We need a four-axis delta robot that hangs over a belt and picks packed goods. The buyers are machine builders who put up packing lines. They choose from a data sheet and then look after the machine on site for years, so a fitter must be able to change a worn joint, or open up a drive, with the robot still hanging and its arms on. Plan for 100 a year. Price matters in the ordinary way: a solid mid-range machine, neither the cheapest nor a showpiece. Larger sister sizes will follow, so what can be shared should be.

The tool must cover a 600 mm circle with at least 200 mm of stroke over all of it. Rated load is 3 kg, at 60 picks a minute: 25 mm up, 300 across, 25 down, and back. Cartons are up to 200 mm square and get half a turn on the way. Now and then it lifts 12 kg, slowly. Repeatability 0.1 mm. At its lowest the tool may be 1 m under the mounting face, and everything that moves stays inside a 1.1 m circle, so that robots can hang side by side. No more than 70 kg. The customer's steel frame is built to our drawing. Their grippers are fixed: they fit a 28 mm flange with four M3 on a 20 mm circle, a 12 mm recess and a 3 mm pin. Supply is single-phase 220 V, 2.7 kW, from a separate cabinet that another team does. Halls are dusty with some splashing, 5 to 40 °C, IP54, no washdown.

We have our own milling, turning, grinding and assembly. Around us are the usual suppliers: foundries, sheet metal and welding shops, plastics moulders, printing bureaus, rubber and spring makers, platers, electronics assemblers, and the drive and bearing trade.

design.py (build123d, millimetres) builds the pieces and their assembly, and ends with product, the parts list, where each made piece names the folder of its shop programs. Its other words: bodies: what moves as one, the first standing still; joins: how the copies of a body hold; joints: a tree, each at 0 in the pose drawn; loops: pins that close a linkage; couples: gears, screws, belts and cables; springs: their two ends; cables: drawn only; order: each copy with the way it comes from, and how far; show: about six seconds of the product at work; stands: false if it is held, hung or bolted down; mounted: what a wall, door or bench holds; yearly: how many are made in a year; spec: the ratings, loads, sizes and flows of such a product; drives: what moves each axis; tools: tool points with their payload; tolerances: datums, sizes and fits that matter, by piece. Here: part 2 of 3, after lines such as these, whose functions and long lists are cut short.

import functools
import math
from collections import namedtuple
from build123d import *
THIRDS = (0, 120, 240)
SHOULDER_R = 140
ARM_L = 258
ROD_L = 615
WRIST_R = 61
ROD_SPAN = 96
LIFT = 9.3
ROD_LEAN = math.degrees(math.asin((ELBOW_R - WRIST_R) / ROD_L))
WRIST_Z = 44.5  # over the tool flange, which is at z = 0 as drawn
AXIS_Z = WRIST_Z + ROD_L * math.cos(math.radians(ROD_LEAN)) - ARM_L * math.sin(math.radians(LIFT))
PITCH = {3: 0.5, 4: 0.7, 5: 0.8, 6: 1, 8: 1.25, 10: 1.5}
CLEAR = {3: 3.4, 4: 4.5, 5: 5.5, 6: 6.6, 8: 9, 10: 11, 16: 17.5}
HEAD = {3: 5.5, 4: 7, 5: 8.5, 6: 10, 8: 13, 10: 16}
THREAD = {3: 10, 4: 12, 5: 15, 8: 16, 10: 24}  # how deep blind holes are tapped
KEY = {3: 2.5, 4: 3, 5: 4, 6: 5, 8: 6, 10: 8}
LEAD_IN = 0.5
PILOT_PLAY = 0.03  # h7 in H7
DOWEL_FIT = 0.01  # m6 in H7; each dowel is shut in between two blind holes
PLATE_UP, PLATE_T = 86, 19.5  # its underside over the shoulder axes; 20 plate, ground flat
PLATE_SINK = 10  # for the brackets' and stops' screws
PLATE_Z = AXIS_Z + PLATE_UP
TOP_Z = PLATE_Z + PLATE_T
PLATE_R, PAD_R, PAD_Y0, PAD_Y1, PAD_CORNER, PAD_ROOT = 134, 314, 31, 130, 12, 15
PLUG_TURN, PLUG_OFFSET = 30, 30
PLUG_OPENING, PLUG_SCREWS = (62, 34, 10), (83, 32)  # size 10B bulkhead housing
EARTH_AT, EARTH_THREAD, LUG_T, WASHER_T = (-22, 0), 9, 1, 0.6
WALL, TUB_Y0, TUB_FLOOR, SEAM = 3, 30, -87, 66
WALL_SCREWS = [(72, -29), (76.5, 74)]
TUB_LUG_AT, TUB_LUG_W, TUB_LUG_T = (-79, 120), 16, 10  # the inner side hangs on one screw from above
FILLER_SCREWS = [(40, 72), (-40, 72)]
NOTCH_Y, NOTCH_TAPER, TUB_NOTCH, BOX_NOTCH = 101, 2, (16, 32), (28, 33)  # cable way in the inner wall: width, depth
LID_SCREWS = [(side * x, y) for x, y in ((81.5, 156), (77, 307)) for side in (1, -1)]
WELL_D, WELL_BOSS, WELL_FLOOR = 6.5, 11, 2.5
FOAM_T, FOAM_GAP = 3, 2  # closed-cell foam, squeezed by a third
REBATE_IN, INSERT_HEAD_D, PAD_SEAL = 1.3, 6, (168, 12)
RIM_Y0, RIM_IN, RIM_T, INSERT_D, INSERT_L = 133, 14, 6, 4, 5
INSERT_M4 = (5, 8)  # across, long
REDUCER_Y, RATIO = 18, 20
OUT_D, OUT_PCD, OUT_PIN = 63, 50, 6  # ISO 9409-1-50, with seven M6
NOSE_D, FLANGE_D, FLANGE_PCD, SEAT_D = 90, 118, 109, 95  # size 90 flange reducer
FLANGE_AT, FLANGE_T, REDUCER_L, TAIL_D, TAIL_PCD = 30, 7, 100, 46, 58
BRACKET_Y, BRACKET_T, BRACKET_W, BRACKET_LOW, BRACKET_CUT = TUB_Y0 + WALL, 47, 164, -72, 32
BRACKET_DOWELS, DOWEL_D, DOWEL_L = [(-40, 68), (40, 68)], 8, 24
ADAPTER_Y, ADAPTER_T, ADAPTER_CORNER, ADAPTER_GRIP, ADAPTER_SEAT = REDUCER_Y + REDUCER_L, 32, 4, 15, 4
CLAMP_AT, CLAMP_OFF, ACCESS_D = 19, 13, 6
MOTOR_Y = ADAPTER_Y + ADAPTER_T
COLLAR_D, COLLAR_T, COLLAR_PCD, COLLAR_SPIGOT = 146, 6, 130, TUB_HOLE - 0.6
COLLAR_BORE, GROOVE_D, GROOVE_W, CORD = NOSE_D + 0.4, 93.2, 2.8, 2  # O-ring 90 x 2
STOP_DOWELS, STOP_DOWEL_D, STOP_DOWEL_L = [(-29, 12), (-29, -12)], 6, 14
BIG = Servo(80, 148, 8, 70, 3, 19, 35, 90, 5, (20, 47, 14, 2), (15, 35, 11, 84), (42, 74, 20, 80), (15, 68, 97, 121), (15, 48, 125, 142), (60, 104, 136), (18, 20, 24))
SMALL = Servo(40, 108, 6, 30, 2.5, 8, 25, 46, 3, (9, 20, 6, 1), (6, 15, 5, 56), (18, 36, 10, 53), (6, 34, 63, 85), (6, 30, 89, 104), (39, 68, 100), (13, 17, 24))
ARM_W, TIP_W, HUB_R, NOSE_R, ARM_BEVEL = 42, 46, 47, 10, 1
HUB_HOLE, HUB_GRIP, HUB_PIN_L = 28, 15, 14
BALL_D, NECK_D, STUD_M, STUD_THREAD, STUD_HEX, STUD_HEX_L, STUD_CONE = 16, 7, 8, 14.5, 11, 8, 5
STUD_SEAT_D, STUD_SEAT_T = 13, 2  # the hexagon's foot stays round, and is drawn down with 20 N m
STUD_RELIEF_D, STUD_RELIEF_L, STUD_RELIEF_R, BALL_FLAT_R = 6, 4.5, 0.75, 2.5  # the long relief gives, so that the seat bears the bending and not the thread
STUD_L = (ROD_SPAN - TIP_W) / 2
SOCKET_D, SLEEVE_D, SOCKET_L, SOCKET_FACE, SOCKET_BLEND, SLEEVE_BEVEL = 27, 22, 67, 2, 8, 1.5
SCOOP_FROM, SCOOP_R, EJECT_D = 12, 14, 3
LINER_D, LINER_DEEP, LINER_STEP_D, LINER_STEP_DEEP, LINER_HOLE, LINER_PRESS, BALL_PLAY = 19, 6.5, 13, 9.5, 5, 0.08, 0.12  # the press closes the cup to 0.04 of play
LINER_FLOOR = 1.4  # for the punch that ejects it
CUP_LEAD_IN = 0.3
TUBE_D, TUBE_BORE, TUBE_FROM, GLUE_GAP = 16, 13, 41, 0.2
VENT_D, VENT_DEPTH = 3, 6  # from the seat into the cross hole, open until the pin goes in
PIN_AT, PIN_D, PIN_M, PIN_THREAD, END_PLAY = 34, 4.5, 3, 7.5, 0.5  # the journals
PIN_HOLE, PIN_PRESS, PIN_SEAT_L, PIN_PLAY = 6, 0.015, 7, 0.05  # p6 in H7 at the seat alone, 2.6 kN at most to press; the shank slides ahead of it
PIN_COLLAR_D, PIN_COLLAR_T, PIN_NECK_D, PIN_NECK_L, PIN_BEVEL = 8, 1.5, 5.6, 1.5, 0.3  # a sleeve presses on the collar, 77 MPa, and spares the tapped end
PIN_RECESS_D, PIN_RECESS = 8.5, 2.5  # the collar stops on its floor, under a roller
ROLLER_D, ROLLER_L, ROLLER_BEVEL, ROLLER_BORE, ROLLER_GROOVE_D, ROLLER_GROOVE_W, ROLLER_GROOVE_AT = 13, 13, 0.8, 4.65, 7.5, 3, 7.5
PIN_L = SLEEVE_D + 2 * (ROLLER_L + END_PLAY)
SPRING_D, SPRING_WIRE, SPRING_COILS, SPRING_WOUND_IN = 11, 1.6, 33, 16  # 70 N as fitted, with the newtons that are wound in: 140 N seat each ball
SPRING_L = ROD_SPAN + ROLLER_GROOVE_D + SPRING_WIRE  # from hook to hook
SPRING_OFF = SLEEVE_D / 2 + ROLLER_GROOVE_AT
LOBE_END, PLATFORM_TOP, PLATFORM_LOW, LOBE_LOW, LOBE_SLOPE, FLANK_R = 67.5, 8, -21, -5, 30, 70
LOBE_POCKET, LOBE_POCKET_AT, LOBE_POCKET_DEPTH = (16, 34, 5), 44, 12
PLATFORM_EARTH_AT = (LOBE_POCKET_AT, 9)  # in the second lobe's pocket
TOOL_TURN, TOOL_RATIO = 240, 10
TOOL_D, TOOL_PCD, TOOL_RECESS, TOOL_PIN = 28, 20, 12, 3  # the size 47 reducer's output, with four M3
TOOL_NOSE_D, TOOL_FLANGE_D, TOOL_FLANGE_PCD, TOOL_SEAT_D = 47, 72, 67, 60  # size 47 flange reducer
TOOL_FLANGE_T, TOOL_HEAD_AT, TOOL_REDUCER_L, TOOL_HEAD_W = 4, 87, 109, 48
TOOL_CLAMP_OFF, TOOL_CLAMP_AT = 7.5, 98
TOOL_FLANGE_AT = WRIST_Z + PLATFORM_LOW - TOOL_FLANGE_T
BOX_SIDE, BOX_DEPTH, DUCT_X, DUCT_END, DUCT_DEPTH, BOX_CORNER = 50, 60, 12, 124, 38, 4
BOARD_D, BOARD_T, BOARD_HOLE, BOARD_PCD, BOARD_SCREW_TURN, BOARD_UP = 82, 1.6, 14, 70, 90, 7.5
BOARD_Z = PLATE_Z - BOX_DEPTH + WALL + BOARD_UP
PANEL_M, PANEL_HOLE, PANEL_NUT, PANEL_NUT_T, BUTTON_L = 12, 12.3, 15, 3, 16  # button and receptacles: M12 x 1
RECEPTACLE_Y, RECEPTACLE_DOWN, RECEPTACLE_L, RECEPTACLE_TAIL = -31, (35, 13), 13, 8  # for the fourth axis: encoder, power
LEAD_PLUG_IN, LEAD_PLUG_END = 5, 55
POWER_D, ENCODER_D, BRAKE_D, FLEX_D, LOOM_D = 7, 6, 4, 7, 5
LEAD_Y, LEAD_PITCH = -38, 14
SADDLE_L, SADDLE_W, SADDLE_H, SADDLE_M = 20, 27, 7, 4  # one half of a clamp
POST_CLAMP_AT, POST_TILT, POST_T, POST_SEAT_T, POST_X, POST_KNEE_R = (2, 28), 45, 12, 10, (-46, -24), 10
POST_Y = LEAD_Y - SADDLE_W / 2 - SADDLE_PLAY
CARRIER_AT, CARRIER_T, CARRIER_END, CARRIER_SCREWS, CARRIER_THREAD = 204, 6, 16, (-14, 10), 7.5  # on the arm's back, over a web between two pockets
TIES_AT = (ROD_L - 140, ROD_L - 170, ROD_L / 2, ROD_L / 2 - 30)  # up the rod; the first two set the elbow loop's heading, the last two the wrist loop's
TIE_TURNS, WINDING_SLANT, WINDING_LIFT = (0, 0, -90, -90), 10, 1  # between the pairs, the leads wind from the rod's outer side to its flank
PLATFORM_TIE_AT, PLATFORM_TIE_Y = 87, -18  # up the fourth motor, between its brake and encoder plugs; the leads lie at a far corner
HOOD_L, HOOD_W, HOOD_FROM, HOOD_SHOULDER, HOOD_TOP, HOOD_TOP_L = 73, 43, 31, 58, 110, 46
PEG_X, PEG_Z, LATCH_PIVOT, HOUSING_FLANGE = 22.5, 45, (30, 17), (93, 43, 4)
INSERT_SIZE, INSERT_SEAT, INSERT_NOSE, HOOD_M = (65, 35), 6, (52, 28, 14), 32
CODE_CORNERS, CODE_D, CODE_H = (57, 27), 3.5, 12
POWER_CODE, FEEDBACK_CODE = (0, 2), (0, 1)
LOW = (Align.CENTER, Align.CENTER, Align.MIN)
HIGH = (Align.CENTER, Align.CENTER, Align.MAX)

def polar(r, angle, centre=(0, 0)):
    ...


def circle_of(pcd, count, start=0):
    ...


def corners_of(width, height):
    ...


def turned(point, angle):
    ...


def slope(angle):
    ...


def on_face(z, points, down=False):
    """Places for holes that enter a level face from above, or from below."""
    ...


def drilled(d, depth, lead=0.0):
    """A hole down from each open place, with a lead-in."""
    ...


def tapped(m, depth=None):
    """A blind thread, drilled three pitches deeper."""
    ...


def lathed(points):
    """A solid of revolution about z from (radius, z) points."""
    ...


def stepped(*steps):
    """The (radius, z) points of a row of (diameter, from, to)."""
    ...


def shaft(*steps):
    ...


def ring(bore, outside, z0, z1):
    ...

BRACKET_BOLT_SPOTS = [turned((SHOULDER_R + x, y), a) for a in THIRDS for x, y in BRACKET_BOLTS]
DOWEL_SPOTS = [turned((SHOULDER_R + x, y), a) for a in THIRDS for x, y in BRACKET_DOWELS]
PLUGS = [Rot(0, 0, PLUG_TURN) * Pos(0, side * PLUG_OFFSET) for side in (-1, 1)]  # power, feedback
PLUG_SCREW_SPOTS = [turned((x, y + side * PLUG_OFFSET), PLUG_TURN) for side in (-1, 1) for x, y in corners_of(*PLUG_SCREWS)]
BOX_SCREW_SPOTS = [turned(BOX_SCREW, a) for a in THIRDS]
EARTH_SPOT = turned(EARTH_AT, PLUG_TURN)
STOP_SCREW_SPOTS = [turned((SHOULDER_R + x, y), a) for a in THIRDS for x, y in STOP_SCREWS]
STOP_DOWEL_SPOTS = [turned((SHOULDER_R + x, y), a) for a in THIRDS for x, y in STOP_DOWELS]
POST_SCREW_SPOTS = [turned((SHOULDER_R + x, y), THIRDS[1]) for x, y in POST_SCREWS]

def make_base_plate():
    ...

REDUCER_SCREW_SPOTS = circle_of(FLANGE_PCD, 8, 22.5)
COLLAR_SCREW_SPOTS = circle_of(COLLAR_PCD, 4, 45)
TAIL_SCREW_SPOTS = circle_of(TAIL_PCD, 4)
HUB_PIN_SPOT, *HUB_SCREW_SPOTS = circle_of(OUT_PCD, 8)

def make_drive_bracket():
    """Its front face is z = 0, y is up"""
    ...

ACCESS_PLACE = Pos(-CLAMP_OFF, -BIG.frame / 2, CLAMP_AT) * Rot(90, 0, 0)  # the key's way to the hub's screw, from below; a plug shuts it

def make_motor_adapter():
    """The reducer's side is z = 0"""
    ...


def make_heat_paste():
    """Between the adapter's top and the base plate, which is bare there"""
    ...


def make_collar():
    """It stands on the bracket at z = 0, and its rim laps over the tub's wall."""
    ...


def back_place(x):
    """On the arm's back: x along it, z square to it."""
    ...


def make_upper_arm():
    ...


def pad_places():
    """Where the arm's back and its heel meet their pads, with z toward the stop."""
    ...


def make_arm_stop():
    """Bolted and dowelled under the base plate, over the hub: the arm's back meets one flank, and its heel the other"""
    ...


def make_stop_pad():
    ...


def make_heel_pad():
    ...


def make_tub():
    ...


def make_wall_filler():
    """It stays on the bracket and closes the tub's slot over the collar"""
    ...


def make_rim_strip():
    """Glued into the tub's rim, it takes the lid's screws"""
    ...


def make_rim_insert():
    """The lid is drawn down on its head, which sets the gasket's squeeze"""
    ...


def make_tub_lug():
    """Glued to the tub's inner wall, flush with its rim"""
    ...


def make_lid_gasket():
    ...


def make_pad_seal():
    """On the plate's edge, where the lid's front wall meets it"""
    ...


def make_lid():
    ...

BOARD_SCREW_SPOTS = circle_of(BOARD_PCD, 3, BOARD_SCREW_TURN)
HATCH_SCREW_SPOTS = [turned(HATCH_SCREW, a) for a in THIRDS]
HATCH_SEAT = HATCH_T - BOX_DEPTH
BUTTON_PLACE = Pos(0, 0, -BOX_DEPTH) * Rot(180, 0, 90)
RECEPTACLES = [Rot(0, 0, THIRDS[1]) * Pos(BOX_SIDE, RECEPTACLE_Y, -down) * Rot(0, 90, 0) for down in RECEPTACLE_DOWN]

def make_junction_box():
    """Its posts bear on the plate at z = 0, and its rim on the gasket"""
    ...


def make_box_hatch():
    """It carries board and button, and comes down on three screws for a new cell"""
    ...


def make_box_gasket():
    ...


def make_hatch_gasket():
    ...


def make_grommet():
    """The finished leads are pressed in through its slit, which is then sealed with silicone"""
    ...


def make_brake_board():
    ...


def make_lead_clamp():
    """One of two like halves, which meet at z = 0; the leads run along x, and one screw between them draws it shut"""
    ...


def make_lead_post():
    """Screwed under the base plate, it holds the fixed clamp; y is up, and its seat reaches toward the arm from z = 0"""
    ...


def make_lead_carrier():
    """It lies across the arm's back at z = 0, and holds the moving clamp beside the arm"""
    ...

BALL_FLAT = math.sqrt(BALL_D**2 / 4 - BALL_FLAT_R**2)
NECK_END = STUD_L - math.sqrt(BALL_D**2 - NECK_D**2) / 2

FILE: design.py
def make_ball_stud():
    """Its shoulder is z = 0, the ball above it."""
    r, relief, seat = STUD_M / 2, STUD_RELIEF_D / 2, STUD_SEAT_D / 2
    with BuildPart() as stud:
        with BuildSketch(Plane.XZ) as section:
            with BuildLine():
                Polyline(
                    (BALL_FLAT_R, STUD_L + BALL_FLAT), (0, STUD_L + BALL_FLAT), (0, -STUD_THREAD), (r - 1, -STUD_THREAD), (r, 1 - STUD_THREAD), (r, -STUD_RELIEF_L), (relief, -STUD_RELIEF_L),
                    (relief, 0), (seat, 0), (seat, STUD_HEX_L), (STUD_HEX / 2, STUD_HEX_L), (NECK_D / 2, STUD_HEX_L + STUD_CONE), (NECK_D / 2, NECK_END),
                )
                ThreePointArc((NECK_D / 2, NECK_END), (BALL_D / 2, STUD_L), (BALL_FLAT_R, STUD_L + BALL_FLAT))
            make_face()
            fillet([v for v in section.vertices() if abs(v.X - relief) < 0.01], STUD_RELIEF_R)
        revolve(axis=Axis.Z)
        with BuildSketch(Plane.XY.offset(STUD_SEAT_T)):
            Circle(STUD_HEX + 1)
            RegularPolygon(STUD_HEX / 2 + 0.01, 6, major_radius=False, mode=Mode.SUBTRACT)
        extrude(amount=STUD_HEX_L - STUD_SEAT_T, mode=Mode.SUBTRACT)
    return stud.part


PIN_PLACE = Pos(0, -SLEEVE_D / 2, PIN_AT) * Rot(90, 0, 0)


def socket_profile():
    """Half of the socket's outside, as (radius, along the rod) from the ball's centre."""
    head, sleeve = SOCKET_D / 2, SLEEVE_D / 2
    neck = (sleeve, math.sqrt(head**2 - sleeve**2))
    with BuildSketch() as profile:
        with BuildLine():
            ThreePointArc((0, -head), (head, 0), neck)
            Polyline(neck, (sleeve, SOCKET_L - SLEEVE_BEVEL), (sleeve - SLEEVE_BEVEL, SOCKET_L), (0, SOCKET_L), (0, -head))
        make_face()
        fillet(profile.vertices().sort_by_distance((*neck, 0))[0], SOCKET_BLEND)
    return profile.sketch


def make_socket():
    """The ball's centre is the origin, the rod runs along z, and the cup opens toward +x.

    A rod is glued in a jig that holds both sockets by their faces and liners' bores, which sets its length and clocks them.
    """
    with BuildPart() as socket:
        revolve(Plane.XZ * socket_profile(), Axis.Z)
        with BuildSketch(Plane.XZ):  # the face, and the scoop that clears the stud
            with Locations((SOCKET_FACE + SCOOP_R, SCOOP_FROM - SOCKET_D)):
                SlotCenterToCenter(2 * SOCKET_D, 2 * SCOOP_R, rotation=90)
        extrude(amount=SOCKET_D, both=True, mode=Mode.SUBTRACT)
        with Locations(Pos(SOCKET_FACE, 0, 0) * Rot(0, 90, 0)):
            drilled(LINER_D, SOCKET_FACE + LINER_DEEP, LEAD_IN)
            drilled(LINER_STEP_D, SOCKET_FACE + LINER_STEP_DEEP)
            drilled(EJECT_D, SOCKET_D)
        with Locations((0, 0, SOCKET_L)):
            drilled(TUBE_D + GLUE_GAP, SOCKET_L - TUBE_FROM, LEAD_IN)
        with Locations((0, 0, TUBE_FROM)):
            drilled(VENT_D, VENT_DEPTH)
        with Locations(PIN_PLACE):
            drilled(PIN_RECESS_D, PIN_RECESS)
        with Locations(PIN_PLACE * Pos(0, 0, -PIN_RECESS)):
            drilled(PIN_HOLE, SLEEVE_D, PIN_BEVEL)
    return socket.part


CUP_R = (BALL_D + BALL_PLAY) / 2


def make_liner():
    """The ball's centre is the origin, and the cup opens upward"""
    outer, step, top = (LINER_D + LINER_PRESS) / 2, LINER_STEP_D / 2 - 0.1, SOCKET_FACE
    with BuildPart() as liner:
        with BuildSketch(Plane.XZ):
            with BuildLine():
                Polyline(
                    (0, -CUP_R), (0, -LINER_STEP_DEEP), (step, -LINER_STEP_DEEP), (step, -LINER_DEEP), (outer - LEAD_IN, -LINER_DEEP), (outer, LEAD_IN - LINER_DEEP),
                    (outer, top), (CUP_R + CUP_LEAD_IN, top), (CUP_R, top - CUP_LEAD_IN), (CUP_R, 0),
                )
                RadiusArc((CUP_R, 0), (0, -CUP_R), CUP_R)
            make_face()
        revolve(axis=Axis.Z)
        drilled(LINER_HOLE, LINER_STEP_DEEP - LINER_FLOOR)
    return liner.part


PIN_STOP = SLEEVE_D / 2 - PIN_RECESS
PIN_SEAT = (PIN_STOP - PIN_NECK_L - PIN_SEAT_L, PIN_STOP - PIN_NECK_L)
PIN_SHANK_FROM = END_PLAY - SLEEVE_D / 2


def make_cross_pin():
    """From its leading end: journal, shank, seat, neck, collar, journal."""
    end, journal, shank = PIN_L / 2, PIN_D / 2, (PIN_HOLE - PIN_PLAY) / 2
    leading = [(0, -end), (journal - PIN_BEVEL, -end), (journal, PIN_BEVEL - end), (journal, PIN_SHANK_FROM), (shank - PIN_BEVEL, PIN_SHANK_FROM), (shank, PIN_SHANK_FROM + PIN_BEVEL), (shank, PIN_SEAT[0] - LEAD_IN)]
    middle = stepped((PIN_HOLE + PIN_PRESS, *PIN_SEAT), (PIN_NECK_D, PIN_SEAT[1], PIN_STOP), (PIN_COLLAR_D, PIN_STOP, PIN_STOP + PIN_COLLAR_T), (PIN_D, PIN_STOP + PIN_COLLAR_T, end - PIN_BEVEL))
    with BuildPart() as pin:
        with BuildSketch(Plane.XZ):
            Polygon(*leading, *middle, (journal - PIN_BEVEL, end), (0, end), align=None)
        revolve(axis=Axis.Z)
        with Locations(*on_face(end, [(0, 0)]), *on_face(-end, [(0, 0)], down=True)):
            tapped(PIN_M, PIN_THREAD)
    return pin.part


def make_roller():
    with BuildPart() as roller:
        Cylinder(ROLLER_D / 2, ROLLER_L, align=LOW)
        chamfer(roller.edges().filter_by(GeomType.CIRCLE), ROLLER_BEVEL)
        with BuildSketch(Plane.XZ):  # the groove for the spring's hook
            with Locations((ROLLER_GROOVE_D / 2 + ROLLER_D / 2, ROLLER_GROOVE_AT)):
                Rectangle(ROLLER_D, ROLLER_GROOVE_W)
        revolve(axis=Axis.Z, mode=Mode.SUBTRACT)
        Hole(ROLLER_BORE / 2)
    return roller.part


def make_spring():
    with BuildPart() as spring:
        Cylinder(SPRING_D / 2, SPRING_L, align=LOW)
        Hole(SPRING_D / 2 - SPRING_WIRE)
    return spring.part


LOBE_FOOT = LOBE_END - (LOBE_LOW - PLATFORM_LOW) / slope(LOBE_SLOPE)
TOOL_SCREW_SPOTS = circle_of(TOOL_FLANGE_PCD, 8, TOOL_TURN + 22.5)
PLATFORM_EARTH_SPOT, POCKET_FLOOR = turned(PLATFORM_EARTH_AT, THIRDS[1]), PLATFORM_TOP - LOBE_POCKET_DEPTH
STUD_SEATS = [Rot(0, 0, a) * Pos(WRIST_R, side * TIP_W / 2) * Rot(-90 * side, 0, 0) for a in THIRDS for side in (-1, 1)]


def platform_outline():
    half = TIP_W / 2
    third = [(LOBE_END, -half), (LOBE_END, half), (half / slope(60), half)]
    with BuildSketch() as outline:
        Polygon(*[turned(p, a) for a in THIRDS for p in third], align=None)
        fillet([v for v in outline.vertices() if math.hypot(v.X, v.Y) < TIP_W], FLANK_R)
    return outline.sketch


def make_platform():
    with BuildPart() as platform:
        extrude(Pos(0, 0, PLATFORM_LOW) * platform_outline(), PLATFORM_TOP - PLATFORM_LOW, dir=(0, 0, 1))
        for a in THIRDS:
            with BuildSketch(Plane.XZ.rotated((0, 0, a))):
                Polygon((LOBE_FOOT, PLATFORM_LOW), (LOBE_END, PLATFORM_LOW), (LOBE_END, LOBE_LOW), align=None)
            extrude(amount=TIP_W, both=True, mode=Mode.SUBTRACT)
        with BuildSketch(Plane.XY.offset(PLATFORM_TOP)):
            with PolarLocations(LOBE_POCKET_AT, 3):
                RectangleRounded(*LOBE_POCKET)
        extrude(amount=-LOBE_POCKET_DEPTH, mode=Mode.SUBTRACT)
        with Locations(*on_face(PLATFORM_LOW, [(0, 0)], down=True)):
            drilled(TOOL_SEAT_D, PLATFORM_TOP - PLATFORM_LOW, LEAD_IN)
        with Locations(*on_face(PLATFORM_LOW, TOOL_SCREW_SPOTS, down=True)):
            tapped(3)
        with Locations(*on_face(POCKET_FLOOR, [PLATFORM_EARTH_SPOT])):
            tapped(5, EARTH_THREAD)
        with Locations(*STUD_SEATS):
            tapped(STUD_M)
    return platform.part


# ================================================================ Bought units


def servo_case(s):
    """The flange's face is z = 0, the shaft points to -z, and the plugs stand on +y."""
    width, height, length = s.plug
    with BuildPart() as case:
        with BuildSketch():
            RectangleRounded(s.frame, s.frame, s.frame / 16)
        extrude(amount=s.length)
        Cylinder((s.pilot - PILOT_PLAY) / 2, s.pilot_h, align=HIGH)
        with BuildSketch(Plane.XY.offset(s.flange)):
            with PolarLocations(s.pcd / 2 + s.frame / 4, 4, 45):
                SlotCenterToCenter(s.frame / 2, HEAD[s.screw] + 0.6)
        extrude(amount=s.length, mode=Mode.SUBTRACT)
        with Locations(*on_face(s.flange, circle_of(s.pcd, 4, 45))):
            drilled(CLEAR[s.screw], s.flange)
        for z in s.plugs[:2]:
            with Locations(Pos(0, s.frame / 2, z) * Rot(-90, 0, 0)):
                Box(width, length + 2, height / 3, align=LOW)
                Box(width, length - 7, height, align=LOW)
                with Locations((0, 0, height * 2 / 3)):
                    Box(width, length, height / 3, align=LOW)
                with GridLocations(0, length - 3.5, 1, 2):
                    Cylinder(2.2, height / 2, align=LOW)
        with Locations(Pos(0, s.frame / 2, s.plugs[2]) * Rot(-90, 0, 0)):
            Box(width, width + 2, height / 3, align=LOW)
            Cylinder(width * 0.38, height * 0.7, align=LOW)
        front_end, rear_end = s.front[3] + s.front[2], s.rear[3] + s.rear[2]
        rooms = (
            (s.shaft + 1, -s.pilot_h, s.front[3]), (s.front[1], s.front[3], front_end), (s.stator[1], front_end, s.rear[3]), (s.rear[1], s.rear[3], rear_end),
            (s.brake[1], rear_end, s.brake[3]), (s.rear[0] + 1, s.brake[3], s.encoder[2]), (s.encoder[1] + 2, s.encoder[2], s.length - 3),
        )
        add(shaft(*rooms), mode=Mode.SUBTRACT)
    return case.part


def servo_rotor(s):
    front_end = s.front[3] + s.front[2]
    return shaft((s.shaft, -s.shaft_l, s.front[3]), (s.front[0], s.front[3], front_end), (s.front[0] + 3, front_end, s.stator[2]), (s.stator[0] - 1, s.stator[2], s.stator[3]), (s.rear[0] + 3, s.stator[3], s.rear[3]), (s.rear[0], s.rear[3], s.encoder[3] - 2))


def bearing(bore, outside, width, z):
    return ring(bore + 0.04, outside, z, z + width)


def round_shaft(bore, outside, z0, z1):
    return ring(bore + 0.6, outside, z0, z1)


# Reducers: the output face is z = 0, and the motor lies toward +z.
RING_D, STAGE_2, STAGE_1 = 72, (48, 68), (74, 86)  # stages of 4 and 5
OUTPUT_BEARINGS = [(55, 80, 14, z) for z in (14, 30)]
OUT_HOLES = [(-x, y) for x, y in HUB_SCREW_SPOTS]


def make_reducer_housing():
    seat_end = FLANGE_AT + FLANGE_T + 10
    outside = stepped((NOSE_D - PILOT_PLAY, 6, FLANGE_AT), (FLANGE_D, FLANGE_AT, FLANGE_AT + FLANGE_T), (SEAT_D - PILOT_PLAY, FLANGE_AT + FLANGE_T, seat_end), (89, seat_end, REDUCER_L), (TAIL_D - PILOT_PLAY, REDUCER_L, REDUCER_L + 3))
    inside = stepped((42, REDUCER_L + 3, 96), (32, 96, 88), (RING_D, 88, 44), (80, 44, 6))
    with BuildPart() as housing:
        add(lathed(outside + inside))
        with Locations(*on_face(FLANGE_AT + FLANGE_T, REDUCER_SCREW_SPOTS)):
            drilled(CLEAR[5], FLANGE_T)
        with Locations(*on_face(REDUCER_L, TAIL_SCREW_SPOTS)):
            drilled(5, 11.5)
    return housing.part


def carrier_pins(pcd, d, z0, z1):
    with Locations(*on_face(z0, circle_of(pcd, 3, 90))):
        Cylinder(d / 2, z1 - z0, align=LOW)


def make_reducer_output():
    with BuildPart() as output:
        add(shaft((OUT_D - PILOT_PLAY, 0, 14), (55, 14, 44), (66, 44, STAGE_2[0] - 0.5)))
        carrier_pins(48, 10, STAGE_2[0] - 1, STAGE_2[1])
        with Locations(Rot(180, 0, 0)):
            drilled(31.5, 12)
        with Locations(*on_face(0, OUT_HOLES, down=True)):
            drilled(6, 13)
        with Locations(*on_face(0, [(-HUB_PIN_SPOT[0], 0)], down=True)):
            drilled(OUT_PIN, HUB_PIN_L / 2)
        with Locations((0, 0, STAGE_2[0])):
            drilled(10.1, 6)
    return output.part


def make_reducer_carrier():
    with BuildPart() as carrier:
        add(shaft((10, STAGE_2[0] - 5.9, STAGE_2[0]), (23.8, STAGE_2[0], STAGE_2[1] + 0.5), (62, STAGE_2[1] + 0.5, STAGE_1[0] - 0.5)))
        carrier_pins(45, 10, STAGE_1[0] - 1, STAGE_1[1])
    return carrier.part


def clamp_hub(steps, bore, bore_from, screw, off, screw_z):
    """A reducer's input: the first sun, and a slit hub with a cross screw for the motor's shaft."""
    d, slit_from, top = steps[-1]
    with BuildPart() as hub:
        add(shaft(*steps))
        with Locations((0, 0, top)):
            drilled(bore, top - bore_from, LEAD_IN)
        with Locations((d / 4, 0, top)):
            Box(d / 2, 1, top - slit_from, align=HIGH, mode=Mode.SUBTRACT)
        with Locations(Pos(off, screw, screw_z) * Rot(-90, 0, 0)):
            drilled(CLEAR[screw], screw)
            drilled(screw, d)
            Cylinder(HEAD[screw] / 2 + 0.2, d, align=LOW, mode=Mode.SUBTRACT)
    return hub.part


def make_reducer_input():
    top = REDUCER_L + ADAPTER_T - ADAPTER_SEAT - 1
    return clamp_hub([(17.8, STAGE_1[0] - 0.4, 88), (20, 88, 96), (26, 96, 110), (38, 110, top)], BIG.shaft, 96.5, 4, CLAMP_OFF, REDUCER_L + CLAMP_AT)


TOOL_BODY_D, TOOL_BODY_AT = 46, TOOL_FLANGE_AT + TOOL_FLANGE_T + 7
TOOL_ACCESS = Pos(-TOOL_CLAMP_OFF, -TOOL_HEAD_W / 2, TOOL_CLAMP_AT) * Rot(90, 0, 0)


def make_tool_reducer_nose():
    flange_top = TOOL_FLANGE_AT + TOOL_FLANGE_T
    pilot = stepped((TOOL_NOSE_D, 3, 11.5), (TOOL_NOSE_D - 1, 11.5, 12.5), (TOOL_NOSE_D, 12.5, TOOL_FLANGE_AT))
    flange = stepped((TOOL_FLANGE_D, TOOL_FLANGE_AT, flange_top), (TOOL_SEAT_D - PILOT_PLAY, flange_top, TOOL_BODY_AT))
    with BuildPart() as nose:
        add(lathed(pilot + flange + stepped((38, TOOL_BODY_AT, 26), (42, 26, 3))))
        with Locations(*on_face(flange_top, circle_of(TOOL_FLANGE_PCD, 8, 22.5))):
            drilled(CLEAR[3], TOOL_FLANGE_T)
    return nose.part


def make_tool_reducer_housing():
    with BuildPart() as housing:
        add(shaft((TOOL_BODY_D, TOOL_BODY_AT, TOOL_HEAD_AT)))
        with BuildSketch(Plane.XY.offset(TOOL_HEAD_AT)):
            Rectangle(TOOL_HEAD_W, TOOL_HEAD_W)
            Circle(TOOL_SEAT_D / 2 - 0.2, mode=Mode.INTERSECT)
        extrude(amount=TOOL_REDUCER_L - TOOL_HEAD_AT)
        add(shaft((38, TOOL_BODY_AT, 70), (24, 70, 76), (SMALL.pilot, 76, TOOL_REDUCER_L)), mode=Mode.SUBTRACT)
        with Locations(*on_face(TOOL_REDUCER_L, circle_of(SMALL.pcd, 4, 45))):
            drilled(3, 9)
        with Locations(TOOL_ACCESS):
            drilled(ACCESS_D, TOOL_HEAD_W / 2)
    return housing.part


def make_tool_flange():
    with BuildPart() as flange:
        add(shaft((TOOL_D, 0, 9), (25, 9, 26), (34, 26, 50)))
        with Locations(*on_face(50, circle_of(21, 3, 90))):
            Cylinder(8.3, 16, align=LOW)
        with Locations(Rot(180, 0, 0)):
            drilled(TOOL_RECESS, 4, LEAD_IN)
        with Locations(*on_face(0, circle_of(TOOL_PCD, 4), down=True)):
            drilled(3, 6.5)
        with Locations(*on_face(0, [polar(TOOL_PCD / 2, 45)], down=True)):
            drilled(TOOL_PIN, 4)
    return flange.part


def make_tool_reducer_input():
    return clamp_hub([(4, 50.5, 70), (12, 70, 76), (14, 76, 92), (23, 92, 104)], SMALL.shaft, 83, 3, TOOL_CLAMP_OFF, TOOL_CLAMP_AT)


def make_connector_housing():
    """It stands on the plate at z = 0."""
    with BuildPart() as housing:
        with BuildSketch():
            RectangleRounded(*HOUSING_FLANGE[:2], 4)
        extrude(amount=HOUSING_FLANGE[2])
        with BuildSketch():
            RectangleRounded(HOOD_L, HOOD_W, 4)
        extrude(amount=HOOD_FROM)
        for size, z in ((PLUG_OPENING[:2], 0), (INSERT_SIZE, INSERT_SEAT)):
            with BuildSketch(Plane.XY.offset(z)):
                RectangleRounded(*size, 2)
            extrude(amount=HOOD_FROM, mode=Mode.SUBTRACT)
        with Locations(*on_face(HOUSING_FLANGE[2], corners_of(*PLUG_SCREWS))):
            drilled(CLEAR[4], HOUSING_FLANGE[2])
        side_pegs(*LATCH_PIVOT)
    return housing.part


def side_pegs(x, z):
    with Locations(*[Pos(sx * x, sy * HOOD_W / 2, z) * Rot(-90 * sy, 0, 0) for sx in (1, -1) for sy in (1, -1)]):
        Cylinder(2, 3, align=LOW)


def coding_spots(code, own=True):
    return [spot for k, spot in enumerate(corners_of(*CODE_CORNERS)) if (k in code) == own]


def make_connector_insert(code):
    with BuildPart() as insert:
        with BuildSketch(Plane.XY.offset(INSERT_SEAT)):
            RectangleRounded(*INSERT_SIZE, 2)
        extrude(amount=HOOD_FROM - INSERT_SEAT)
        with BuildSketch(Plane.XY.offset(HOOD_FROM)):
            RectangleRounded(*INSERT_NOSE[:2], 2)
        extrude(amount=INSERT_NOSE[2])
        with Locations(*on_face(HOOD_FROM, coding_spots(code))):
            Cylinder(CODE_D / 2, CODE_H, align=LOW)
    return insert.part


def make_hood(code):
    right = [(HOOD_L / 2, HOOD_FROM), (HOOD_L / 2, HOOD_SHOULDER), (HOOD_TOP_L / 2, HOOD_TOP)]
    with BuildPart() as hood:
        with BuildSketch(Plane.XZ) as side:
            Polygon(*right, *[(-x, z) for x, z in right[::-1]], align=None)
            fillet([v for v in side.vertices() if abs(v.Y - HOOD_SHOULDER) < 1], 40)
        extrude(amount=HOOD_W / 2, both=True)
        fillet([e for e in hood.edges() if e.center().Z > HOOD_FROM + 1 and (abs(e.center().Y) > 1 or e.center().Z > HOOD_TOP - 1)], 3)
        with BuildSketch(Plane.XZ):
            inside = [(x - 6, z) for x, z in right[:2]] + [(HOOD_TOP_L / 2 - 2, HOOD_TOP - 8)]
            Polygon(*inside, *[(-x, z) for x, z in inside[::-1]], align=None)
        extrude(amount=HOOD_W / 2 - 3, both=True, mode=Mode.SUBTRACT)
        with Locations((0, 0, HOOD_TOP)):
            drilled(HOOD_M, 9)
        for x, y in coding_spots(code, own=False):  # each on a lug in the hood's corner
            with Locations((x, y, HOOD_FROM + 1)):
                Cylinder(CODE_D / 2, CODE_H + 1, align=LOW)
            with Locations((x + math.copysign(1, x), y, HOOD_FROM + CODE_H + 2)):
                Box(CODE_D + 3, CODE_D + 1, 4, align=LOW)
        side_pegs(PEG_X, PEG_Z)
    return hood.part


def make_latch():
    """Two cheeks, from the housing's pivot over the hood's peg, and a bar between them."""
    elbow, bar = (HOOD_L / 2 - 1, PEG_Z - 12), (HOOD_L / 2 + 14, PEG_Z - 20)
    with BuildPart() as latch:
        for side in (1, -1):
            with BuildSketch(Plane.XZ.offset(side * (HOOD_W / 2 + 0.3))):
                for a, b in (((PEG_X, PEG_Z), elbow), (elbow, LATCH_PIVOT), (elbow, bar)):
                    with Locations(((a[0] + b[0]) / 2, (a[1] + b[1]) / 2)):
                        SlotCenterToCenter(math.dist(a, b), 7, rotation=math.degrees(math.atan2(b[1] - a[1], b[0] - a[0])))
                with Locations((PEG_X, PEG_Z), LATCH_PIVOT):
                    Circle(4.5)
                    Circle(2, mode=Mode.SUBTRACT)
            extrude(amount=side * 1.5)
        with Locations((bar[0], 0, bar[1])):
            Cylinder(3, HOOD_W + 1, rotation=(90, 0, 0))
    return latch.part


def make_hood_gland():
    with BuildPart() as gland:
        add(lathed([(12.5, -8), (16, -8), (16, 0), (18.5, 0), (18.5, 14), (19.5, 14), (19.5, 22), (17.5, 25), (13, 26.5), (12.5, 26.5)]))
        for z, height in ((0, 7.5), (14, 7)):
            with BuildSketch(Plane.XY.offset(z)):
                RegularPolygon(20.5, 6, major_radius=False)
                Circle(15, mode=Mode.SUBTRACT)
            extrude(amount=height)
    return gland.part


def make_receptacle():
    """An M12 panel receptacle (IEC 61076-2), on the box's wall at z = 0."""
    with BuildPart() as receptacle:
        add(shaft((PANEL_M, -RECEPTACLE_TAIL, 0), (14.5, 0, RECEPTACLE_L)))
        with BuildSketch():
            RegularPolygon(PANEL_NUT / 2, 6, major_radius=False)
        extrude(amount=PANEL_NUT_T)
        with Locations((0, 0, RECEPTACLE_L)):
            drilled(PANEL_M, RECEPTACLE_L - LEAD_PLUG_IN + 2)
    return receptacle.part


def make_lead_plug():
    """The M12 plug that is moulded on a lead of the fourth motor, in its receptacle's frame."""
    body = stepped((PANEL_M, LEAD_PLUG_IN, RECEPTACLE_L), (15, RECEPTACLE_L, 25), (14, 25, 46))
    return lathed([(0, LEAD_PLUG_IN), *body, (FLEX_D / 2 + 1, LEAD_PLUG_END), (0, LEAD_PLUG_END)])


def make_button():
    with BuildPart() as button:
        add(shaft((PANEL_M, -BUTTON_L, 0), (14, 0, 1.5), (9, 1.5, 3.5)))
        with Locations((3, 0, -BUTTON_L), (-3, 0, -BUTTON_L)):
            Box(0.6, 2, 4, align=HIGH)
    return button.part


def make_panel_nut():
    """Behind the junction box's wall."""
    with BuildPart() as nut:
        with BuildSketch(Plane.XY.offset(-WALL)):
            RegularPolygon(PANEL_NUT / 2, 6, major_radius=False)
            Circle(PANEL_M / 2, mode=Mode.SUBTRACT)
        extrude(amount=-PANEL_NUT_T)
    return nut.part


TIE_LEADS = [polar((TUBE_D + FLEX_D) / 2 + 0.2, a) for a in (-18, 18)]


PLATFORM_LEADS = [(-SMALL.frame / 2 - FLEX_D / 2 - 0.2, PLATFORM_TIE_Y + side * (FLEX_D / 2 + 0.1)) for side in (1, -1)]


def make_cable_tie(core, leads):
    """Round a tube or a motor and two leads, just before it bites into them"""
    with BuildPart() as tie:
        with BuildSketch() as inside:
            add(core)
            with Locations(*leads):
                Circle(FLEX_D / 2 + 0.2)
            make_hull()
            hull = inside.sketch
            offset(amount=0.8)
            add(hull, mode=Mode.SUBTRACT)
        extrude(amount=1.5, both=True)
    return tie.part

def make_earth_lug():
    with BuildPart() as lug:
        Cylinder(5, LUG_T, align=LOW)
        with Locations((8, 0, 0)):
            Box(10, 5, LUG_T, align=LOW)
        with Locations((11, 0, 0)):
            Box(6, 5, 4, align=LOW)
        Hole(2.65)
    return lug.part


def screw(m, length, head, key=None, key_depth=0):
    """The face that bears is z = 0; head: its (radius, z) points."""
    with BuildPart() as part:
        add(lathed([(0, -length), (0.38 * m, -length), (m / 2, 0.12 * m - length), *head, (0, head[-1][1])]))
        if key:
            with BuildSketch(Plane.XY.offset(head[-1][1])):
                RegularPolygon(key / 2, 6, major_radius=False)
            extrude(amount=-key_depth, mode=Mode.SUBTRACT)
    return part.part


def cap_screw(m, length):
    return screw(m, length, [(m / 2, 0), (HEAD[m] / 2, 0), (HEAD[m] / 2, 0.9 * m), (0.45 * HEAD[m], m)], KEY[m], 0.55 * m)


def button_screw(m, length):
    return screw(m, length, [(m / 2, 0), (0.95 * m, 0), (0.95 * m, 0.08 * m), (0.86 * m, 0.22 * m), (0.39 * m, 0.55 * m)], 0.62 * m, 0.3 * m)


def flanged_screw(m, length):
    """ISO 7380-2."""
    return screw(m, length, [(m / 2, 0), (1.15 * m, 0), (1.15 * m, 0.23 * m), (0.87 * m, 0.23 * m), (0.68 * m, 0.42 * m), (0.39 * m, 0.55 * m)], 0.62 * m, 0.3 * m)


def sunk_screw(m, length):
    return screw(m, length, [(m / 2, -0.62 * m), (1.12 * m, 0)], 0.62 * m, 0.44 * m)


def dowel(d, length):
    r = (d + DOWEL_FIT) / 2
    return lathed([(0, 0), (0.4 * d, 0), (r, 0.1 * d), (r, length - 0.1 * d), (0.4 * d, length), (0, length)])


# ================================================================ Places

THIRD = [Rot(0, 0, a) for a in THIRDS]
DRIVE = [t * Pos(SHOULDER_R, 0, AXIS_Z) for t in THIRD]
FLIP = Rot(180, 0, 0)


def front(y):
    """On a shoulder axis at y: z toward the arm, y up."""
    return Pos(0, y, 0) * Rot(90, 0, 0)


def back(y):
    """On a shoulder axis at y: z toward the motor, y up."""
    return front(y) * Rot(0, 180, 0)


ARM = [d * front(0) * Rot(0, 0, LIFT) for d in DRIVE]
REDUCER = [d * back(REDUCER_Y) for d in DRIVE]
OUTPUT = [r * Rot(0, 0, -LIFT) for r in REDUCER]
MOTOR = [d * back(MOTOR_Y) for d in DRIVE]
COLLAR = [d * front(BRACKET_Y) for d in DRIVE]
HUB = [r * Rot(0, 0, 180) for r in REDUCER]  # its screw faces down
ADAPTER = [d * back(ADAPTER_Y) for d in DRIVE]
STOP = [d * front(0) for d in DRIVE]
STOP_PAD, HEEL_PAD = ([s * place for s in STOP] for place in pad_places())
RECEPTACLE = [Pos(0, 0, PLATE_Z) * r for r in RECEPTACLES]
PAIR = [t * Pos(WRIST_R, 0, WRIST_Z) * Rot(0, ROD_LEAN, 0) for t in THIRD]  # z up the rods, x outward
ROD = [p * Pos(0, side * ROD_SPAN / 2) * Rot(0, 0, -90 * side) for p in PAIR for side in (-1, 1)]  # x toward the other rod
SOCKET = [r * end for r in ROD for end in (Pos(), Pos(0, 0, ROD_L) * FLIP)]
PIN = [s * Pos(0, 0, PIN_AT) * Rot(90, 0, 0) for s in SOCKET]
SPRING = [p * Pos(x, -SPRING_L / 2, z) * Rot(-90, 0, 90) for p in PAIR for z in (PIN_AT, ROD_L - PIN_AT) for x in (SPRING_OFF, -SPRING_OFF)]
PLATFORM = Pos(0, 0, WRIST_Z)
TOOL = Rot(0, 0, TOOL_TURN)
TOOL_HUB = TOOL * Rot(0, 0, 180)
TOOL_HUB_SCREW = TOOL_HUB * Pos(TOOL_CLAMP_OFF, 3, TOOL_CLAMP_AT) * Rot(-90, 0, 0)
TOOL_MOTOR = TOOL * Pos(0, 0, TOOL_REDUCER_L)
PLUG = [Pos(0, 0, TOP_Z) * p for p in PLUGS]
CARRIER = ARM[1] * back_place(CARRIER_AT)
LEAD_LINE = [DRIVE[1] * Pos(POST_CLAMP_AT[0], LEAD_Y, POST_CLAMP_AT[1]) * Rot(0, POST_TILT, 0), CARRIER * Pos(0, LEAD_Y, -SADDLE_H)]  # fixed, moving: x along the leads
SADDLE = [LEAD_LINE[0], LEAD_LINE[1] * FLIP]  # z toward the screw's head
TIE = [PAIR[1] * Pos(0, -ROD_SPAN / 2, z) * Rot(0, 0, turn) for z, turn in zip(TIES_AT, TIE_TURNS)]
EARTH = [Pos(*EARTH_SPOT, PLATE_Z) * Rot(0, 0, PLUG_TURN) * FLIP, PLATFORM * Pos(*PLATFORM_EARTH_SPOT, POCKET_FLOOR) * Rot(0, 0, THIRDS[1] - 90)]

if __name__ == "__main__":
    plate, bracket, adapter, collar, arm = make_base_plate(), make_drive_bracket(), make_motor_adapter(), make_collar(), make_upper_arm()
    tub, rim_strip, gasket, lid, grommet = make_tub(), make_rim_strip(), make_lid_gasket(), make_lid(), make_grommet()
    stud, socket, liner, pin, roller, spring = make_ball_stud(), make_socket(), make_liner(), make_cross_pin(), make_roller(), make_spring()

    def at(places, piece, spots=None, z=0, down=False):
        """A copy at each place, or at each of the spots on each place."""
        return [place * spot * piece for place in places for spot in on_face(z, spots or [(0, 0)], down)]

    assembly = Compound(children=[
        Pos(0, 0, PLATE_Z) * plate,  # Base plate-1
        *at(COLLAR, bracket),  # Drive bracket
        *at([Pos()], dowel(DOWEL_D, DOWEL_L), DOWEL_SPOTS, PLATE_Z - DOWEL_L / 2),  # Bracket dowel
        *at([Pos()], cap_screw(10, 30), BRACKET_BOLT_SPOTS, TOP_Z - PLATE_SINK),  # Bracket screw
        *at(REDUCER, make_reducer_housing()),  # Reducer housing
        *at(REDUCER, ring(OUT_D, 80, 6, 13)),  # Reducer lip seal
        *at(REDUCER, bearing(*OUTPUT_BEARINGS[0])),  # Front output bearing
        *at(REDUCER, bearing(*OUTPUT_BEARINGS[1])),  # Rear output bearing
        *at(REDUCER, bearing(20, 32, 7, 88.5)),  # Input bearing
        *at(OUTPUT, make_reducer_output()),  # Reducer output
        *at(OUTPUT, ring(10, 23.8, *STAGE_2), circle_of(48, 3, 90)),  # Second planet
        *at(REDUCER, make_reducer_carrier()),  # Reducer carrier
        *at(REDUCER, ring(10, 26.8, *STAGE_1), circle_of(45, 3, 90)),  # First planet
        *at(HUB, make_reducer_input()),  # Reducer input
        *at([r * Pos(CLAMP_OFF, 4, REDUCER_L + CLAMP_AT) * Rot(-90, 0, 0) for r in HUB], cap_screw(4, 12)),  # Hub screw
        *at(REDUCER, cap_screw(5, 20), REDUCER_SCREW_SPOTS, FLANGE_AT, True),  # Reducer screw
        *at(ADAPTER, adapter),  # Motor adapter
        *at(ADAPTER, make_heat_paste()),  # Heat paste
        *at(REDUCER, cap_screw(5, 25), TAIL_SCREW_SPOTS, REDUCER_L + ADAPTER_GRIP),  # Adapter screw
        *at(MOTOR, servo_case(BIG)),  # Motor case
        *at(MOTOR, ring(*BIG.stator)),  # Motor stator
        *at(MOTOR, bearing(*BIG.front)),  # Motor front bearing
        *at(MOTOR, bearing(*BIG.rear)),  # Motor rear bearing
        *at(MOTOR, round_shaft(*BIG.brake)),  # Motor brake
        *at(MOTOR, round_shaft(*BIG.encoder)),  # Motor encoder
        *at(MOTOR, servo_rotor(BIG)),  # Motor rotor
        *at(MOTOR, cap_screw(5, 20), circle_of(BIG.pcd, 4, 45), BIG.flange),  # Motor screw
        *at(DRIVE, tub),  # Tub
        *at(DRIVE, rim_strip, z=SEAM - RIM_T),  # Rim strip
        *at(DRIVE, make_rim_insert(), LID_SCREWS, SEAM),  # Rim insert
        *at(DRIVE, gasket, z=SEAM),  # Lid gasket
        *at(DRIVE, make_tub_lug(), [TUB_LUG_AT], PLATE_UP - TUB_LUG_T),  # Tub lug
        *at(DRIVE, ring(4, INSERT_M4[0], -INSERT_M4[1], 0), [TUB_LUG_AT], PLATE_UP),  # Lug insert
        *at(DRIVE, cap_screw(4, 30), [TUB_LUG_AT], PLATE_UP + PLATE_T),  # Lug screw
        *at([d * back(PAD_Y1) for d in DRIVE], make_pad_seal(), [(0, PLATE_UP + 1 + PAD_SEAL[1] / 2)]),  # Pad seal
        *at(DRIVE, lid),  # Lid
        *at(DRIVE, cap_screw(3, 10), LID_SCREWS, SEAM + FOAM_GAP + WELL_FLOOR),  # Lid screw
        *at(COLLAR, button_screw(4, 12), WALL_SCREWS, WALL),  # Tub screw
        *at(COLLAR, make_wall_filler()),  # Wall filler
        *at(COLLAR, button_screw(4, 12), FILLER_SCREWS, WALL),  # Filler screw
        *at(COLLAR, collar),  # Collar
        *at(COLLAR, Torus((NOSE_D + CORD) / 2, CORD / 2), z=COLLAR_T / 2),  # Collar O-ring
        *at(COLLAR, sunk_screw(4, 16), COLLAR_SCREW_SPOTS, COLLAR_T),  # Collar screw
        *at(STOP, make_arm_stop()),  # Arm stop
        *at(STOP_PAD, make_stop_pad()),  # Stop pad
        *at(HEEL_PAD, make_heel_pad()),  # Heel pad
        *at([Pos()], dowel(STOP_DOWEL_D, STOP_DOWEL_L), STOP_DOWEL_SPOTS, PLATE_Z - STOP_DOWEL_L / 2),  # Stop dowel
        *at([Pos()], cap_screw(8, 25), STOP_SCREW_SPOTS, TOP_Z - PLATE_SINK),  # Stop screw
        *at(ARM, arm),  # Upper arm
        *at(ARM, dowel(OUT_PIN, HUB_PIN_L), [HUB_PIN_SPOT], -REDUCER_Y - HUB_PIN_L / 2),  # Arm dowel
        *at(ARM, cap_screw(6, 25), HUB_SCREW_SPOTS, HUB_GRIP - REDUCER_Y),  # Arm screw
        *at([a * Pos(ARM_L, 0, 0) * turn for a in ARM for turn in (Pos(), FLIP)], stud, z=TIP_W / 2),  # Ball stud
        *at([PLATFORM * seat for seat in STUD_SEATS], stud),  # Ball stud
        *at(ROD, ring(TUBE_BORE, TUBE_D, TUBE_FROM, ROD_L - TUBE_FROM)),  # Carbon tube
        *at(SOCKET, socket),  # Socket
        *at([s * Rot(0, 90, 0) for s in SOCKET], liner),  # Liner
        *at(PIN, pin),  # Cross pin
        *at([p * turn for p in PIN for turn in (Pos(), FLIP)], roller, z=SLEEVE_D / 2 + END_PLAY / 2),  # Roller
        *at([p * turn for p in PIN for turn in (Pos(), FLIP)], flanged_screw(PIN_M, 6), z=PIN_L / 2),  # Roller screw
        *at(SPRING, spring),  # Spring
        PLATFORM * make_platform(),  # Platform-1
        TOOL * make_tool_reducer_nose(),  # Tool reducer nose-1
        TOOL * make_tool_reducer_housing(),  # Tool reducer housing-1
        TOOL * ring(TOOL_D + 0.04, 42, 3.5, 8.5),  # Tool lip seal-1
        *[TOOL * Pos(0, 0, z) * bearing(25, 42, 8, 0) for z in (9, 18)],  # Tool output bearing
        TOOL * bearing(12, 24, 6, 70),  # Tool input bearing-1
        TOOL * make_tool_flange(),  # Tool flange-1
        TOOL_HUB * make_tool_reducer_input(),  # Tool reducer input-1
        TOOL_HUB_SCREW * cap_screw(3, 8),  # Tool hub screw-1
        *at([PLATFORM], cap_screw(3, 12), TOOL_SCREW_SPOTS, PLATFORM_LOW - TOOL_FLANGE_T, True),  # Tool reducer screw
        TOOL_MOTOR * servo_case(SMALL),  # Tool motor case-1
        TOOL_MOTOR * ring(*SMALL.stator),  # Tool motor stator-1
        TOOL_MOTOR * bearing(*SMALL.front),  # Tool motor front bearing-1
        TOOL_MOTOR * bearing(*SMALL.rear),  # Tool motor rear bearing-1
        TOOL_MOTOR * round_shaft(*SMALL.brake),  # Tool motor brake-1
        TOOL_MOTOR * round_shaft(*SMALL.encoder),  # Tool motor encoder-1
        TOOL_MOTOR * servo_rotor(SMALL),  # Tool motor rotor-1
        *at([TOOL_MOTOR], cap_screw(3, 12), circle_of(SMALL.pcd, 4, 45), SMALL.flange),  # Tool motor screw
        PLUG[0] * make_connector_housing(),  # Power housing-1
        PLUG[0] * make_connector_insert(POWER_CODE),  # Power insert-1
        *at([PLUG[0] * Rot(0, 0, a) for a in (0, 180)], make_latch()),  # Power latch
        PLUG[0] * make_hood(POWER_CODE),  # Power hood-1
        PLUG[0] * Pos(0, 0, HOOD_TOP) * make_hood_gland(),  # Power gland-1
        PLUG[1] * make_connector_housing(),  # Connector housing-1
        PLUG[1] * make_connector_insert(FEEDBACK_CODE),  # Connector insert-1
        *at([PLUG[1] * Rot(0, 0, a) for a in (0, 180)], make_latch()),  # Connector latch
        PLUG[1] * make_hood(FEEDBACK_CODE),  # Connector hood-1
        PLUG[1] * Pos(0, 0, HOOD_TOP) * make_hood_gland(),  # Hood gland-1
        *at([Pos()], cap_screw(4, 12), PLUG_SCREW_SPOTS, TOP_Z + HOUSING_FLANGE[2]),  # Connector screw
        Pos(0, 0, PLATE_Z) * make_junction_box(),  # Junction box-1
        Pos(0, 0, PLATE_Z - FOAM_T) * make_box_gasket(),  # Box gasket-1
        Pos(0, 0, PLATE_Z) * make_box_hatch(),  # Box hatch-1
        Pos(0, 0, PLATE_Z + HATCH_SEAT - FOAM_GAP) * make_hatch_gasket(),  # Hatch gasket-1
        *at([Pos()], ring(4, INSERT_M4[0], -INSERT_M4[1], 0), HATCH_SCREW_SPOTS, PLATE_Z + HATCH_SEAT, True),  # Hatch insert
        *at([Pos()], cap_screw(4, 12), HATCH_SCREW_SPOTS, PLATE_Z - BOX_DEPTH, True),  # Hatch screw
        *at([Pos()], cap_screw(4, 45), BOX_SCREW_SPOTS, PLATE_Z - DUCT_DEPTH, True),  # Box screw
        *at([t * Pos(BOX_SIDE - WALL, NOTCH_Y, PLATE_Z) * Plane.YZ.location for t in THIRD], grommet),  # Grommet
        Pos(0, 0, BOARD_Z) * make_brake_board(),  # Brake board-1
        *at([Pos()], screw(2.9, 9.5, [(1.45, 0), (2.75, 0), (2.75, 1.4), (1.8, 2.4)]), BOARD_SCREW_SPOTS, BOARD_Z + BOARD_T),  # Board screw
        Pos(0, 0, PLATE_Z) * BUTTON_PLACE * make_button(),  # Brake release button-1
        Pos(0, 0, PLATE_Z) * BUTTON_PLACE * make_panel_nut(),  # Button nut-1
        RECEPTACLE[0] * make_receptacle(),  # Encoder receptacle-1
        RECEPTACLE[1] * make_receptacle(),  # Power receptacle-1
        *at(RECEPTACLE, make_panel_nut()),  # Receptacle nut
        RECEPTACLE[0] * make_lead_plug(),  # Encoder lead plug-1
        RECEPTACLE[1] * make_lead_plug(),  # Power lead plug-1
        *at(EARTH, make_earth_lug()),  # Earth lug
        *at(EARTH, ring(5.3, 10, 0, WASHER_T), z=LUG_T),  # Toothed washer
        *at(EARTH, cap_screw(5, 8), z=LUG_T + WASHER_T),  # Earth screw
        DRIVE[1] * front(POST_Y) * make_lead_post(),  # Lead post-1
        *at([Pos()], cap_screw(4, 30), POST_SCREW_SPOTS, TOP_Z),  # Post screw
        CARRIER * make_lead_carrier(),  # Lead carrier-1
        *at([CARRIER], cap_screw(3, 12), [(0, y) for y in CARRIER_SCREWS], CARRIER_T),  # Carrier screw
        *at([s * turn for s in SADDLE for turn in (Pos(), FLIP)], make_lead_clamp()),  # Lead clamp
        *at(SADDLE, flanged_screw(SADDLE_M, 20), z=SADDLE_H),  # Clamp screw
        *at(TIE, make_cable_tie(Circle(TUBE_D / 2), TIE_LEADS)),  # Cable tie
        TOOL_MOTOR * Pos(0, 0, PLATFORM_TIE_AT) * make_cable_tie(RectangleRounded(SMALL.frame, SMALL.frame, SMALL.frame / 16), PLATFORM_LEADS),  # Platform tie-1
        *at([TOOL * TOOL_ACCESS, *[a * ACCESS_PLACE for a in ADAPTER]], shaft((ACCESS_D + 0.4, -4, 0))),  # Access plug
    ])

# ================================================================ Product


def xyz(place, *point):
    return [round(v, 3) for v in (place * Pos(*(point or (0, 0, 0)))).position]


def way(place, *direction):
    return [round(v, 5) for v in (place * Pos(*direction)).position - place.position]


def names(piece, k=0, each=1):
    """The k-th set of copies of a piece."""
    return [f"{piece}-{k * each + n + 1}" for n in range(each)]


def kit(k, *pieces):
    """The k-th set of several pieces; (piece, count) where a set has more than one."""
    return [copy for p in pieces for copy in (names(p, k) if isinstance(p, str) else names(p[0], k, p[1]))]


def made(material, finish, **more):
    return dict(material=material, finish=finish, **more)


def unit(name, parts):
    """parts: grams, finish, and the material if it isn't steel."""
    return {part: dict(bought=name, grams=grams, finish=finish, material=other[0] if other else "steel") for part, (grams, finish, *other) in parts.items()}


def threads(m, spots, z0, z1, male=False, pitch=None):
    return [dict(male=male, d=m, pitch=pitch or PITCH[m], **{"from": [x, y, z0]}, to=[x, y, z1]) for x, y in spots]


def thread_at(m, place, depth):
    return dict(male=False, d=m, pitch=PITCH[m], **{"from": xyz(place)}, to=xyz(place, 0, 0, -depth))


BLACK, ANODISED, WHITE, BRIGHT = "#1c1d20 paint", "black anodised", "#e6e9ec paint", "stainless steel"
MADE = {
    "Base plate": made("mild steel S235", "#26282c paint"),
    "Drive bracket": made("aluminium 6061-T6", "aluminium"),
    "Motor adapter": made("aluminium 6061-T6", "aluminium"),
    "Collar": made("aluminium 6061-T6", ANODISED),
    "Upper arm": made("aluminium 7075-T6", ANODISED, threads=[thread_at(STUD_M, Pos(ARM_L, 0) * turn * Pos(0, 0, TIP_W / 2), THREAD[STUD_M]) for turn in (Pos(), FLIP)]),
    "Tub": made("ABS", "#e6e9ec plastic"),
    "Rim strip": made("ABS", "white plastic"),
    "Tub lug": made("ABS", "white plastic"),
    "Wall filler": made("ABS", "#e6e9ec plastic"),
    "Arm stop": made("aluminium 6061-T6", ANODISED),
    "Stop pad": made("rubber NBR", "black rubber"),
    "Heel pad": made("rubber NBR", "black rubber"),
    **{name: made("foam", "black rubber") for name in ("Lid gasket", "Pad seal", "Box gasket", "Hatch gasket")},  # EPDM, adhesive on one side
    "Lid": made("ABS", "#f08a12 plastic"),
    "Junction box": made("PA12", WHITE),
    "Box hatch": made("PA12", WHITE),
    "Grommet": made("rubber EPDM", "black rubber"),
    "Brake board": made("FR4", "green"),
    "Lead post": made("aluminium 6061-T6", ANODISED),
    "Lead carrier": made("aluminium 6061-T6", ANODISED),
    "Lead clamp": made("PA12", "black plastic"),
    "Ball stud": made("stainless steel 420", BRIGHT, threads=threads(STUD_M, [(0, 0)], -STUD_RELIEF_L, -STUD_THREAD, True)),
    "Socket": made("aluminium 6061-T6", ANODISED),
    "Liner": made("acetal (POM)", "black plastic"),
    "Cross pin": made("stainless steel 303", BRIGHT),
    "Roller": made("acetal (POM)", "#e3d6b4 plastic"),
    "Spring": made("stainless steel 304", BRIGHT),
    "Platform": made("aluminium 6061-T6", "aluminium", threads=[thread_at(STUD_M, seat, THREAD[STUD_M]) for seat in STUD_SEATS]),
}
STANDARD = {
    "Bracket dowel": "ISO2338 8x24", "Bracket screw": "ISO4762 M10x30", "Reducer screw": "ISO4762 M5x20", "Adapter screw": "ISO4762 M5x25",
    "Motor screw": "ISO4762 M5x20", "Hub screw": "ISO4762 M4x12", "Lid screw": "ISO4762 M3x10", "Tub screw": "ISO7380 M4x12",
    "Filler screw": "ISO7380 M4x12", "Hatch insert": "INSERT M4x8", "Hatch screw": "ISO4762 M4x12", "Lug insert": "INSERT M4x8", "Lug screw": "ISO4762 M4x30",
    "Collar O-ring": "ORING 90x2", "Collar screw": "ISO10642 M4x16", "Stop screw": "ISO4762 M8x25", "Stop dowel": "ISO2338 6x14", "Arm dowel": "ISO2338 6x14", "Arm screw": "ISO4762 M6x25",
    "Tool hub screw": "ISO4762 M3x8", "Tool reducer screw": "ISO4762 M3x12", "Tool motor screw": "ISO4762 M3x12",
    "Connector screw": "ISO4762 M4x12", "Box screw": "ISO4762 M4x45", "Board screw": "TAPPING 2.9x9.5",
    "Earth screw": "ISO4762 M5x8", "Post screw": "ISO4762 M4x30", "Carrier screw": "ISO4762 M3x12",
}
IN_THE_OPEN = ("Bracket screw", "Lid screw", "Tub screw", "Lug screw", "Filler screw", "Hatch screw", "Stop screw", "Arm screw", "Tool reducer screw", "Tool motor screw", "Connector screw", "Box screw", "Post screw", "Carrier screw")
REDUCER_PARTS = {
    "Reducer housing": (1650, "steel"), "Reducer lip seal": (20, "black rubber", "rubber NBR"), "Front output bearing": (220, "steel"), "Rear output bearing": (220, "steel"),
    "Input bearing": (20, "steel"), "Reducer output": (880, "steel"), "Second planet": (55, "steel"), "Reducer carrier": (210, "steel"),
    "First planet": (45, "steel"), "Reducer input": (180, "steel"),
}  # 3.7 kg
MOTOR_PARTS = {
    "Motor case": (780, BLACK, "aluminium"), "Motor stator": (1000, "copper"), "Motor front bearing": (105, "steel"), "Motor rear bearing": (45, "steel"),
    "Motor brake": (500, "blackened steel"), "Motor encoder": (50, "green plastic", "PC"), "Motor rotor": (720, "steel"),
}  # 3.2 kg
TOOL_REDUCER_PARTS = {
    "Tool reducer nose": (170, BRIGHT), "Tool reducer housing": (310, BLACK), "Tool lip seal": (5, "black rubber", "rubber NBR"), "Tool output bearing": (40, "steel"), "Tool input bearing": (10, "steel"),
    "Tool flange": (230, BRIGHT), "Tool reducer input": (45, "steel"),
}  # 0.85 kg
TOOL_MOTOR_PARTS = {
    "Tool motor case": (170, BLACK, "aluminium"), "Tool motor stator": (220, "copper"), "Tool motor front bearing": (8, "steel"), "Tool motor rear bearing": (4, "steel"),
    "Tool motor brake": (130, "blackened steel"), "Tool motor encoder": (18, "green plastic", "PC"), "Tool motor rotor": (100, "steel"),
}  # 0.65 kg
CONNECTOR_PARTS = {"Connector housing": (95, "#6f7173 paint", "aluminium"), "Connector insert": (70, "grey plastic", "PC"), "Connector latch": (15, "zinc steel"), "Connector hood": (190, "#6f7173 paint", "aluminium"), "Hood gland": (95, "chrome", "brass")}
POWER_PARTS = dict(zip(("Power housing", "Power insert", "Power latch", "Power hood", "Power gland"), CONNECTOR_PARTS.values()))
